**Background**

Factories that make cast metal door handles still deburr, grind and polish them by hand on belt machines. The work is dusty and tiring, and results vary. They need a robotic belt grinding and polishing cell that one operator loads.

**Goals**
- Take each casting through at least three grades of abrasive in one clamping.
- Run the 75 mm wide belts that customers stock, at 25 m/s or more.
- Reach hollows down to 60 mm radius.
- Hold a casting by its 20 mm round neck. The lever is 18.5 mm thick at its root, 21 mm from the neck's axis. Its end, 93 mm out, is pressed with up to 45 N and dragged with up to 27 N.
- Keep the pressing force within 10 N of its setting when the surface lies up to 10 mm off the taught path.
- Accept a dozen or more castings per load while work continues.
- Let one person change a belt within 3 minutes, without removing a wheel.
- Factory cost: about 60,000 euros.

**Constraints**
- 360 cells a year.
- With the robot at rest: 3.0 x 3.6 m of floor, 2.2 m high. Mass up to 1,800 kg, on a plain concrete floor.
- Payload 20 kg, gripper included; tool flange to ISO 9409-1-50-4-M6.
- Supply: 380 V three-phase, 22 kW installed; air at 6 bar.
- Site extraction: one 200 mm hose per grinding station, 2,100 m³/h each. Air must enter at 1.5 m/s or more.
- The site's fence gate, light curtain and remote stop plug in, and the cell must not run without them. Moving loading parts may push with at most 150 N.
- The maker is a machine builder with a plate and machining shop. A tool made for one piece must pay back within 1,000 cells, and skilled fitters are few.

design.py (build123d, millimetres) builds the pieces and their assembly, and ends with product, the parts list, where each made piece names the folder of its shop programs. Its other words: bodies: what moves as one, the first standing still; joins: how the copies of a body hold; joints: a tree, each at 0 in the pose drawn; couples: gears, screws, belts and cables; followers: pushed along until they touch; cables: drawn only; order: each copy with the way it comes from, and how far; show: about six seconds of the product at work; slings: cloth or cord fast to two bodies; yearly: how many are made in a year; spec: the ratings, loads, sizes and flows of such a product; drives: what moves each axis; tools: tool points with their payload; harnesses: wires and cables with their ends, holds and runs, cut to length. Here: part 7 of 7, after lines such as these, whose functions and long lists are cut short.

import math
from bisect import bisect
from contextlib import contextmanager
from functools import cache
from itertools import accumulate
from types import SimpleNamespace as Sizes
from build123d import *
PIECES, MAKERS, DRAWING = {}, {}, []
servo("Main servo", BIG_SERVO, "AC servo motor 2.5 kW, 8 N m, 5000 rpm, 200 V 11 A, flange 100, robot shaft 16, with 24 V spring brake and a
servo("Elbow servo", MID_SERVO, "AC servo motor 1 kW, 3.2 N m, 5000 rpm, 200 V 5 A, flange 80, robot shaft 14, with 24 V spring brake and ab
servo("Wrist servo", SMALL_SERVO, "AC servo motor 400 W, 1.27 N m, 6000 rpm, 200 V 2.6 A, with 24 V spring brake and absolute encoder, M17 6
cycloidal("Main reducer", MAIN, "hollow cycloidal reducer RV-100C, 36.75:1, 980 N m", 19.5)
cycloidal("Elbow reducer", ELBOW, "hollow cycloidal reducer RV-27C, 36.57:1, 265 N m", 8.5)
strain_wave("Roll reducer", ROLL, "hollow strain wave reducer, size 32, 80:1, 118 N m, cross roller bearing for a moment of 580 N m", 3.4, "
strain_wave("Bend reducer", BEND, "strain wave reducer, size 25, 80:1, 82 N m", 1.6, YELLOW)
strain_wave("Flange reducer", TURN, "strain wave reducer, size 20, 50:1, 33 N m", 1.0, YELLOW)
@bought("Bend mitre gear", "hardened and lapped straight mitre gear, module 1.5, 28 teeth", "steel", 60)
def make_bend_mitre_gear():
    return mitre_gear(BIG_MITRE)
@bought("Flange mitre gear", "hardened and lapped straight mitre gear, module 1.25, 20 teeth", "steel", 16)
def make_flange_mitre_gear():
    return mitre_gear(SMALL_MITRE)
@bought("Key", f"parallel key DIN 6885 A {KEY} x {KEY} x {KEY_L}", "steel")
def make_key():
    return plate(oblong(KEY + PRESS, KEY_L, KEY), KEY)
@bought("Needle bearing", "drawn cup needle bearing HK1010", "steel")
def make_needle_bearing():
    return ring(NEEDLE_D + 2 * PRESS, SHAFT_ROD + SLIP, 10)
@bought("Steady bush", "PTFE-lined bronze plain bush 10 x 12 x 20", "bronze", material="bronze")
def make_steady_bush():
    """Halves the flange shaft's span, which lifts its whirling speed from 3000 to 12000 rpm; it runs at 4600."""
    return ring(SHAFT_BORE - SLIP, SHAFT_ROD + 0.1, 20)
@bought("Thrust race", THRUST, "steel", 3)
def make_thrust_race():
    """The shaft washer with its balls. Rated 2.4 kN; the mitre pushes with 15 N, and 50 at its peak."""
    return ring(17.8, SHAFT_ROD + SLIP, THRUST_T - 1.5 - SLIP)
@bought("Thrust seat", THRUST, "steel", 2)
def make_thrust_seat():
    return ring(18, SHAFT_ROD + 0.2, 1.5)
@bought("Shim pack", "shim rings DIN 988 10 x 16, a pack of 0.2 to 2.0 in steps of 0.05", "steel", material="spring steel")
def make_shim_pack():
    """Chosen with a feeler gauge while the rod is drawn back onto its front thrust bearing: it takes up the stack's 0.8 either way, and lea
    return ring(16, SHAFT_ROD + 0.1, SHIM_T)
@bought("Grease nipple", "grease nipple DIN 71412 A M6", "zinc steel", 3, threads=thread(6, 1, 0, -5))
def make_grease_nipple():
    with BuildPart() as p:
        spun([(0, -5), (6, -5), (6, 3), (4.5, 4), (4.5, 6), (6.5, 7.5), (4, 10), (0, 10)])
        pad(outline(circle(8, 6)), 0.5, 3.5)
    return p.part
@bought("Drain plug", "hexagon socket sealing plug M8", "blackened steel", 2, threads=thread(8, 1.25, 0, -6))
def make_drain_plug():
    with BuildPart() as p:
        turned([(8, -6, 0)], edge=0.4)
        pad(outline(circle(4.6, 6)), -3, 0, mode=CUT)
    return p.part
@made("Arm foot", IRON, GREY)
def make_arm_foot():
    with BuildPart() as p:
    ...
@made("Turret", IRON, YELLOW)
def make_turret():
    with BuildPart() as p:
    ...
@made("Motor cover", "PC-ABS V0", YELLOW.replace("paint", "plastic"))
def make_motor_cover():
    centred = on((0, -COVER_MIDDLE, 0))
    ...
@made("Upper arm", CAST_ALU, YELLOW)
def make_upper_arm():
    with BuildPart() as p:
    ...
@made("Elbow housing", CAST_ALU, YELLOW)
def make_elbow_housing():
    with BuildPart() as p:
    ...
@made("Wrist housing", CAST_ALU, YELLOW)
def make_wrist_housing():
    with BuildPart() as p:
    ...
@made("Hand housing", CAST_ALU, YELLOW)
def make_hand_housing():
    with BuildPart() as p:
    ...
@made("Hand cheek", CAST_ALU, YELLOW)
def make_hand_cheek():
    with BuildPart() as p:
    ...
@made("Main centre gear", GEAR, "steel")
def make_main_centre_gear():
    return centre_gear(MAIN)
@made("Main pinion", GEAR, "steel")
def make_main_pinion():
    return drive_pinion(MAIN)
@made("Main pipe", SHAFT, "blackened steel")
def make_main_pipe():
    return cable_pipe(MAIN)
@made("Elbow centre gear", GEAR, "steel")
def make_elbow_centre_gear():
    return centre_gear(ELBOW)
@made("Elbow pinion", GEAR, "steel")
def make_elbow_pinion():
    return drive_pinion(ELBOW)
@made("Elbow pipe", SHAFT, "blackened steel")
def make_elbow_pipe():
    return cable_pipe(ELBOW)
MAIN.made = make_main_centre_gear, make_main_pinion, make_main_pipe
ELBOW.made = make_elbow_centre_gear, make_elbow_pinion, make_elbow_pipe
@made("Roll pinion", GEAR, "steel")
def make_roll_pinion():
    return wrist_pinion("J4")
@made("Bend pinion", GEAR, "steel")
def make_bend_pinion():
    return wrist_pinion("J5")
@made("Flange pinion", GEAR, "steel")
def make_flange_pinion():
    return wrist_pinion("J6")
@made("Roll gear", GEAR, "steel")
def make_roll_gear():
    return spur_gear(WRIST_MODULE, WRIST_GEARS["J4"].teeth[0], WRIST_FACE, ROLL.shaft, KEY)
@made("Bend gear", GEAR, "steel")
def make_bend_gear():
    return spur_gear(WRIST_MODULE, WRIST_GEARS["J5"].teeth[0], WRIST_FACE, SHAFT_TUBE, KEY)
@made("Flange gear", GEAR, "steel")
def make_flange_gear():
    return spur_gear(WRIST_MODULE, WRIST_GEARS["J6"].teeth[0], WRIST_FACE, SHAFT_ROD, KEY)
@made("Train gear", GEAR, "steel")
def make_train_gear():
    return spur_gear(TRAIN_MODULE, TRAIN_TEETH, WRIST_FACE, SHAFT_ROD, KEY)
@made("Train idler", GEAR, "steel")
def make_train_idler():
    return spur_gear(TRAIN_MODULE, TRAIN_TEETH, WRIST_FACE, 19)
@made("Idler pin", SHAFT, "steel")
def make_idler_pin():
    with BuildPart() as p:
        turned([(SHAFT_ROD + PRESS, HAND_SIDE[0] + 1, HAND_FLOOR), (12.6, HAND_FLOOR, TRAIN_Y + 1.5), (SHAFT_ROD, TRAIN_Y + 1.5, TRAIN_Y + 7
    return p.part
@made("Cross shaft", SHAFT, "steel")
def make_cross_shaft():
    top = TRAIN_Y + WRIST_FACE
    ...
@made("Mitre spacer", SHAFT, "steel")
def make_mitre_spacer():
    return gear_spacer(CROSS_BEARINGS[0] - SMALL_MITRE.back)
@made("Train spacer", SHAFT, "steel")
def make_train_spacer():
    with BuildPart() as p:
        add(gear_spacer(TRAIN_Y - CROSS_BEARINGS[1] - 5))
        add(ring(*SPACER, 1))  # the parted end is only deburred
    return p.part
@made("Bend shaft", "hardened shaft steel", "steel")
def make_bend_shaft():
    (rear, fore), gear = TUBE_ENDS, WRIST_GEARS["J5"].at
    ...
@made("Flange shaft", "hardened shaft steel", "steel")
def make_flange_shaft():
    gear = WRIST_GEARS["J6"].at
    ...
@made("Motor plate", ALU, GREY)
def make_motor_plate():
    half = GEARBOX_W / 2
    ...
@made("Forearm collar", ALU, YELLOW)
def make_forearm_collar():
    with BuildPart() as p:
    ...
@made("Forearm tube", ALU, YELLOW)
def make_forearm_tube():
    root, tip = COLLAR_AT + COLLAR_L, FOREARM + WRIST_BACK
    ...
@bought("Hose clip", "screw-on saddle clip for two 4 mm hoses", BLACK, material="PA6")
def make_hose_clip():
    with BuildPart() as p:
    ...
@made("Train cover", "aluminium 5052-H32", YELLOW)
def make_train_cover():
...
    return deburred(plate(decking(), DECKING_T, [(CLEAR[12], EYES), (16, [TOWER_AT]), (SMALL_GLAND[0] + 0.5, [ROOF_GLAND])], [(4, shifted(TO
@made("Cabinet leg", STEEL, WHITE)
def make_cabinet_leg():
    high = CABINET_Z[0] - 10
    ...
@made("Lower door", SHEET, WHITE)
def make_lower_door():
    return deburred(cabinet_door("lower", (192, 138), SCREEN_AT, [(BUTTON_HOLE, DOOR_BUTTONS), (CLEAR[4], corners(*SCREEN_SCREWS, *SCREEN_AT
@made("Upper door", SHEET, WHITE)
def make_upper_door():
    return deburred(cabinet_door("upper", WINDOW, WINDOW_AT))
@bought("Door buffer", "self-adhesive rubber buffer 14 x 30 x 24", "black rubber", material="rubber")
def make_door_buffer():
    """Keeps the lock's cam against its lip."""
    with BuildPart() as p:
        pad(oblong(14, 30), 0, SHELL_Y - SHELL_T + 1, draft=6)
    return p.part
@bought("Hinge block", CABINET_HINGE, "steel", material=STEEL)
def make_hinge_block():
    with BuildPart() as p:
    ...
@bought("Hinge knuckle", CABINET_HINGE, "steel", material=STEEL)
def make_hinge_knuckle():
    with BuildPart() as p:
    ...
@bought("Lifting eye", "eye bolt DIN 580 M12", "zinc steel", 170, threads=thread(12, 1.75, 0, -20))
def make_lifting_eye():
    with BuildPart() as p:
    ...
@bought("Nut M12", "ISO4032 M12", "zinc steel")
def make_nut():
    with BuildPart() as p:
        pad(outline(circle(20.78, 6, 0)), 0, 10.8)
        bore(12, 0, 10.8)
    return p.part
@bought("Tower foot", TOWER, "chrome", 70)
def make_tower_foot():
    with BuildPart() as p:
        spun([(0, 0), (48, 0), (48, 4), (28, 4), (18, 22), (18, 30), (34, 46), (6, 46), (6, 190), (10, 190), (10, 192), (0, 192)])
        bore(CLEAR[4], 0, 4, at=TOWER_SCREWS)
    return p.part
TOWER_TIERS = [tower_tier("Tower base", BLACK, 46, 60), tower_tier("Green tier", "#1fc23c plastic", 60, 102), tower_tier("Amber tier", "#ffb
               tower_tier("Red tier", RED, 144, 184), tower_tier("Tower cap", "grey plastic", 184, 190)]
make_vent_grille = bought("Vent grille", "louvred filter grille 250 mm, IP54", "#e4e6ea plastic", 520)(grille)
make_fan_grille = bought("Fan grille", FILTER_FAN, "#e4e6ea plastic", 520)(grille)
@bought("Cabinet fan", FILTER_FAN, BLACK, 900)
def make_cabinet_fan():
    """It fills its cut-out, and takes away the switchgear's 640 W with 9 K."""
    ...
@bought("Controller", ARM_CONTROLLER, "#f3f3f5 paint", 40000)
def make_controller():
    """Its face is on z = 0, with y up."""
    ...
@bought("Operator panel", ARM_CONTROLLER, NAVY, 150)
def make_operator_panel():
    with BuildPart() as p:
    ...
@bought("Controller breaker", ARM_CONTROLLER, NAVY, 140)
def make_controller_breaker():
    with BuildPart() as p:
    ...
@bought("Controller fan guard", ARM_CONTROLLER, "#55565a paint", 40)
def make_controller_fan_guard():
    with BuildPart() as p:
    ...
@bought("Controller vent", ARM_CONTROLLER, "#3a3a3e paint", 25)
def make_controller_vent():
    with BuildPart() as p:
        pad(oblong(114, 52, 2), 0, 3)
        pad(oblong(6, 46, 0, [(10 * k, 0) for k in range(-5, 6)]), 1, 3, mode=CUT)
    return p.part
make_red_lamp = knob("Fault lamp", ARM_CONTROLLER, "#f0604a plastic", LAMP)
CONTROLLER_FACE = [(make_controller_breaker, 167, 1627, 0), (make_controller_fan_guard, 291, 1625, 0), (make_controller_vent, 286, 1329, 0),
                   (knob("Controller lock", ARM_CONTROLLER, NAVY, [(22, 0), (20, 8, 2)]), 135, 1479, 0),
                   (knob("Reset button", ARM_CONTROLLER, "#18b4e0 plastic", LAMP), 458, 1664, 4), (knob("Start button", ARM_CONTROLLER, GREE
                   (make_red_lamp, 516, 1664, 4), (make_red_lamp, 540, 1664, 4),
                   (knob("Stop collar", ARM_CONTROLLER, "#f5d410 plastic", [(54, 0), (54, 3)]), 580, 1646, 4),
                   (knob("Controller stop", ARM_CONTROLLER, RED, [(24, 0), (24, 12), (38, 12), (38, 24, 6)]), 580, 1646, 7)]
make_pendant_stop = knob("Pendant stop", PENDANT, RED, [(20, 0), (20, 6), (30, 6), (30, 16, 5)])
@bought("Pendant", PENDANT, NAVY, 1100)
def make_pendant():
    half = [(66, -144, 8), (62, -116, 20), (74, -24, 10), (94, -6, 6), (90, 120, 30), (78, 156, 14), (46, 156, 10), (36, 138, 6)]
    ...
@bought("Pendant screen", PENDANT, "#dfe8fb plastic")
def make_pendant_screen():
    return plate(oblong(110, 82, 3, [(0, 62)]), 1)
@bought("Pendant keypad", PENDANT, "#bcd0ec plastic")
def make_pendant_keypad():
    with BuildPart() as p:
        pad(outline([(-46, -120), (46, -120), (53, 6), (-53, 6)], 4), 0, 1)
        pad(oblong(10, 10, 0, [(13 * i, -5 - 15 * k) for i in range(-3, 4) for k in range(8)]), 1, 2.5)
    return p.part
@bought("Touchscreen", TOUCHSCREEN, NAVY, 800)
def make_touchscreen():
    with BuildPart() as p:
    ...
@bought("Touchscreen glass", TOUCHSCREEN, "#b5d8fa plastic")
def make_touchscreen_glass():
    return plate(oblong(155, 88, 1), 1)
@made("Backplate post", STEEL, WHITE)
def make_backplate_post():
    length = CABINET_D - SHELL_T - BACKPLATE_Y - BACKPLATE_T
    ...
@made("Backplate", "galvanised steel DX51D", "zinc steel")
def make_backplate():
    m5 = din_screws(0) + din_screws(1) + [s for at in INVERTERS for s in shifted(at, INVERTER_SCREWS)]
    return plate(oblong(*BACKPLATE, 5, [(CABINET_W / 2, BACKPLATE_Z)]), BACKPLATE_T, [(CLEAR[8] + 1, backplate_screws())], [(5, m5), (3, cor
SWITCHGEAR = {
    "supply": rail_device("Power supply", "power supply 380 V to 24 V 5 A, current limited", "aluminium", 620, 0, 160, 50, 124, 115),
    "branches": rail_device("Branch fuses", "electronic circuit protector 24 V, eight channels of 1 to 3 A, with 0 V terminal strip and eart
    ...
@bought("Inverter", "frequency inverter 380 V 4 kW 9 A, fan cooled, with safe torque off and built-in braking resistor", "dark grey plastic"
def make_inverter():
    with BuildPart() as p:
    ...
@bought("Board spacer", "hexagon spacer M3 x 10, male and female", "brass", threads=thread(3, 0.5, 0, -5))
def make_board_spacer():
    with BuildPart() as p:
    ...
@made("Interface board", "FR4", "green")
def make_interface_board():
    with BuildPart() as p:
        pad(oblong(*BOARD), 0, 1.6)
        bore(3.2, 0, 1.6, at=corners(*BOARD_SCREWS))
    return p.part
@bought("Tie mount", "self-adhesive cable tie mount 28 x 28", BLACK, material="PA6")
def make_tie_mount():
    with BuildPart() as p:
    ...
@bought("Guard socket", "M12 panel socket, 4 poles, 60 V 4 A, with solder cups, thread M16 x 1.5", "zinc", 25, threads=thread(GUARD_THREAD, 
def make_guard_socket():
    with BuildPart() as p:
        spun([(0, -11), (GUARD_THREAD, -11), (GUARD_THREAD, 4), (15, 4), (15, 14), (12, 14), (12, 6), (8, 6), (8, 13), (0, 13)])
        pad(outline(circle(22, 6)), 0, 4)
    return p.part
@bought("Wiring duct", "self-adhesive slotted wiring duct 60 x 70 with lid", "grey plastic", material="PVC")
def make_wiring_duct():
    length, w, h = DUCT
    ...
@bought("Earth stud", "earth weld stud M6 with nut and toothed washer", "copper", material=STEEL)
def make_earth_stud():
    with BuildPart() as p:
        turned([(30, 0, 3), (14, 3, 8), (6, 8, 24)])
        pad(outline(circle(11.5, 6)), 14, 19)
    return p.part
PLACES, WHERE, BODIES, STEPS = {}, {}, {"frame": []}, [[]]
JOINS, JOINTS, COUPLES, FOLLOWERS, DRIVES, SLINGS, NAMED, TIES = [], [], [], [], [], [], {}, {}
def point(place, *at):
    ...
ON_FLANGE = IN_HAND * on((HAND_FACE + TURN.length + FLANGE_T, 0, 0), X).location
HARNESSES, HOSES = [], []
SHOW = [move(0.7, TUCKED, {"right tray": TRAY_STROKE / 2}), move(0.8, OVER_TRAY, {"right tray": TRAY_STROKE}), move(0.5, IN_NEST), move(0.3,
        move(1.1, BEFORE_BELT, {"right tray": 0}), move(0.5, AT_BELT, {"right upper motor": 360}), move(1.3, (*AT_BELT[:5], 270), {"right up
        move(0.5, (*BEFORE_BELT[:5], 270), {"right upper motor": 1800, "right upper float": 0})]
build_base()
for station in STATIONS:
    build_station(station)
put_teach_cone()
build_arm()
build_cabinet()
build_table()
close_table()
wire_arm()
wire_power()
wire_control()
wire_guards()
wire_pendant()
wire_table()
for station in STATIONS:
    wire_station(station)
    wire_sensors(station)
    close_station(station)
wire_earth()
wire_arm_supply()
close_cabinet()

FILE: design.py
product = {
    "name": "Robotic belt grinding and polishing cell",
    "yearly": 360,
    "pieces": PIECES,
    "bodies": BODIES,
    "joins": JOINS,  # the screws of the arm and the belt heads are set with threadlocker
    "joints": JOINTS,
    "couples": COUPLES,
    "followers": FOLLOWERS,
    "drives": DRIVES,
    "tools": [{"on": "Tool flange-1", "at": ON_FLANGE.position, "payload_kg": 20}],
    "slings": SLINGS,
    # Supply rails
    #   380 V, three phases, 41 A: mains cord, isolator, breaker C50. 36 A through both contactors and 16 A fuses to the four inverters; 5 A through 10 A fuses to the controller and the 24 V supply.
    #   200 V servo power (J1 and J2: 11 A, 28 A for a second) and 24 V for the brakes and the gripper's valve: the controller, through the arm's power cable and the arm harness.
    #   5 V for the encoders: the controller, through the arm's signal cable. 6 V that keeps their turn count: the battery box on the foot, through the arm harness.
    #   24 V 5 A, 0 V earthed: power supply, branch fuses, control harness. Safety relay with what it feeds 3 A, PLC with its field wires 2 A, fan 2 A; interface board, touchscreen, start button and power-on contact 1 A each.
    # Belt motors: one inverter each, by its motor cable; the PLC sets them over RS-485. Signal tower: interface board, tower cable. PLC and controller share the cycle over the network cable.
    # Table buttons, pick switch, tray and pressure switches, valve manifold: PLC, table harness. Belt-break switches: PLC, sensor harnesses. Pendant: controller, pendant cable.
    # The stop buttons on door, controller and pendant, the hood doors' switches, and the fence's gate and remote stop (guards harness) open the safety relay, of whose 28 inputs and 16 outputs 23 and 14 are used.
    # At once it stops the arm, vents the trays through the dump valve and has the inverters brake the belts;
    # 3 s later it takes their torque off and drops both contactors, and only then can it release the hood doors.
    "harnesses": HARNESSES,
    "cables": HOSES,
    "order": STEPS[0],
    "show": SHOW,
    "spec": {"size": [2620, 3230, 1930], "grams": 1_500_000, "volts": 380, "watts": 22000,
             "mates": [["Tool flange-1", "PCD 50"]],
             "flows": [{"of": "air", "bar": 6, "in": point(WHERE["Air tank-1"], 219, 0, 125), "out": point(WHERE["Air tank-1"], 0, 94, 125), "bore": 4}]},
}
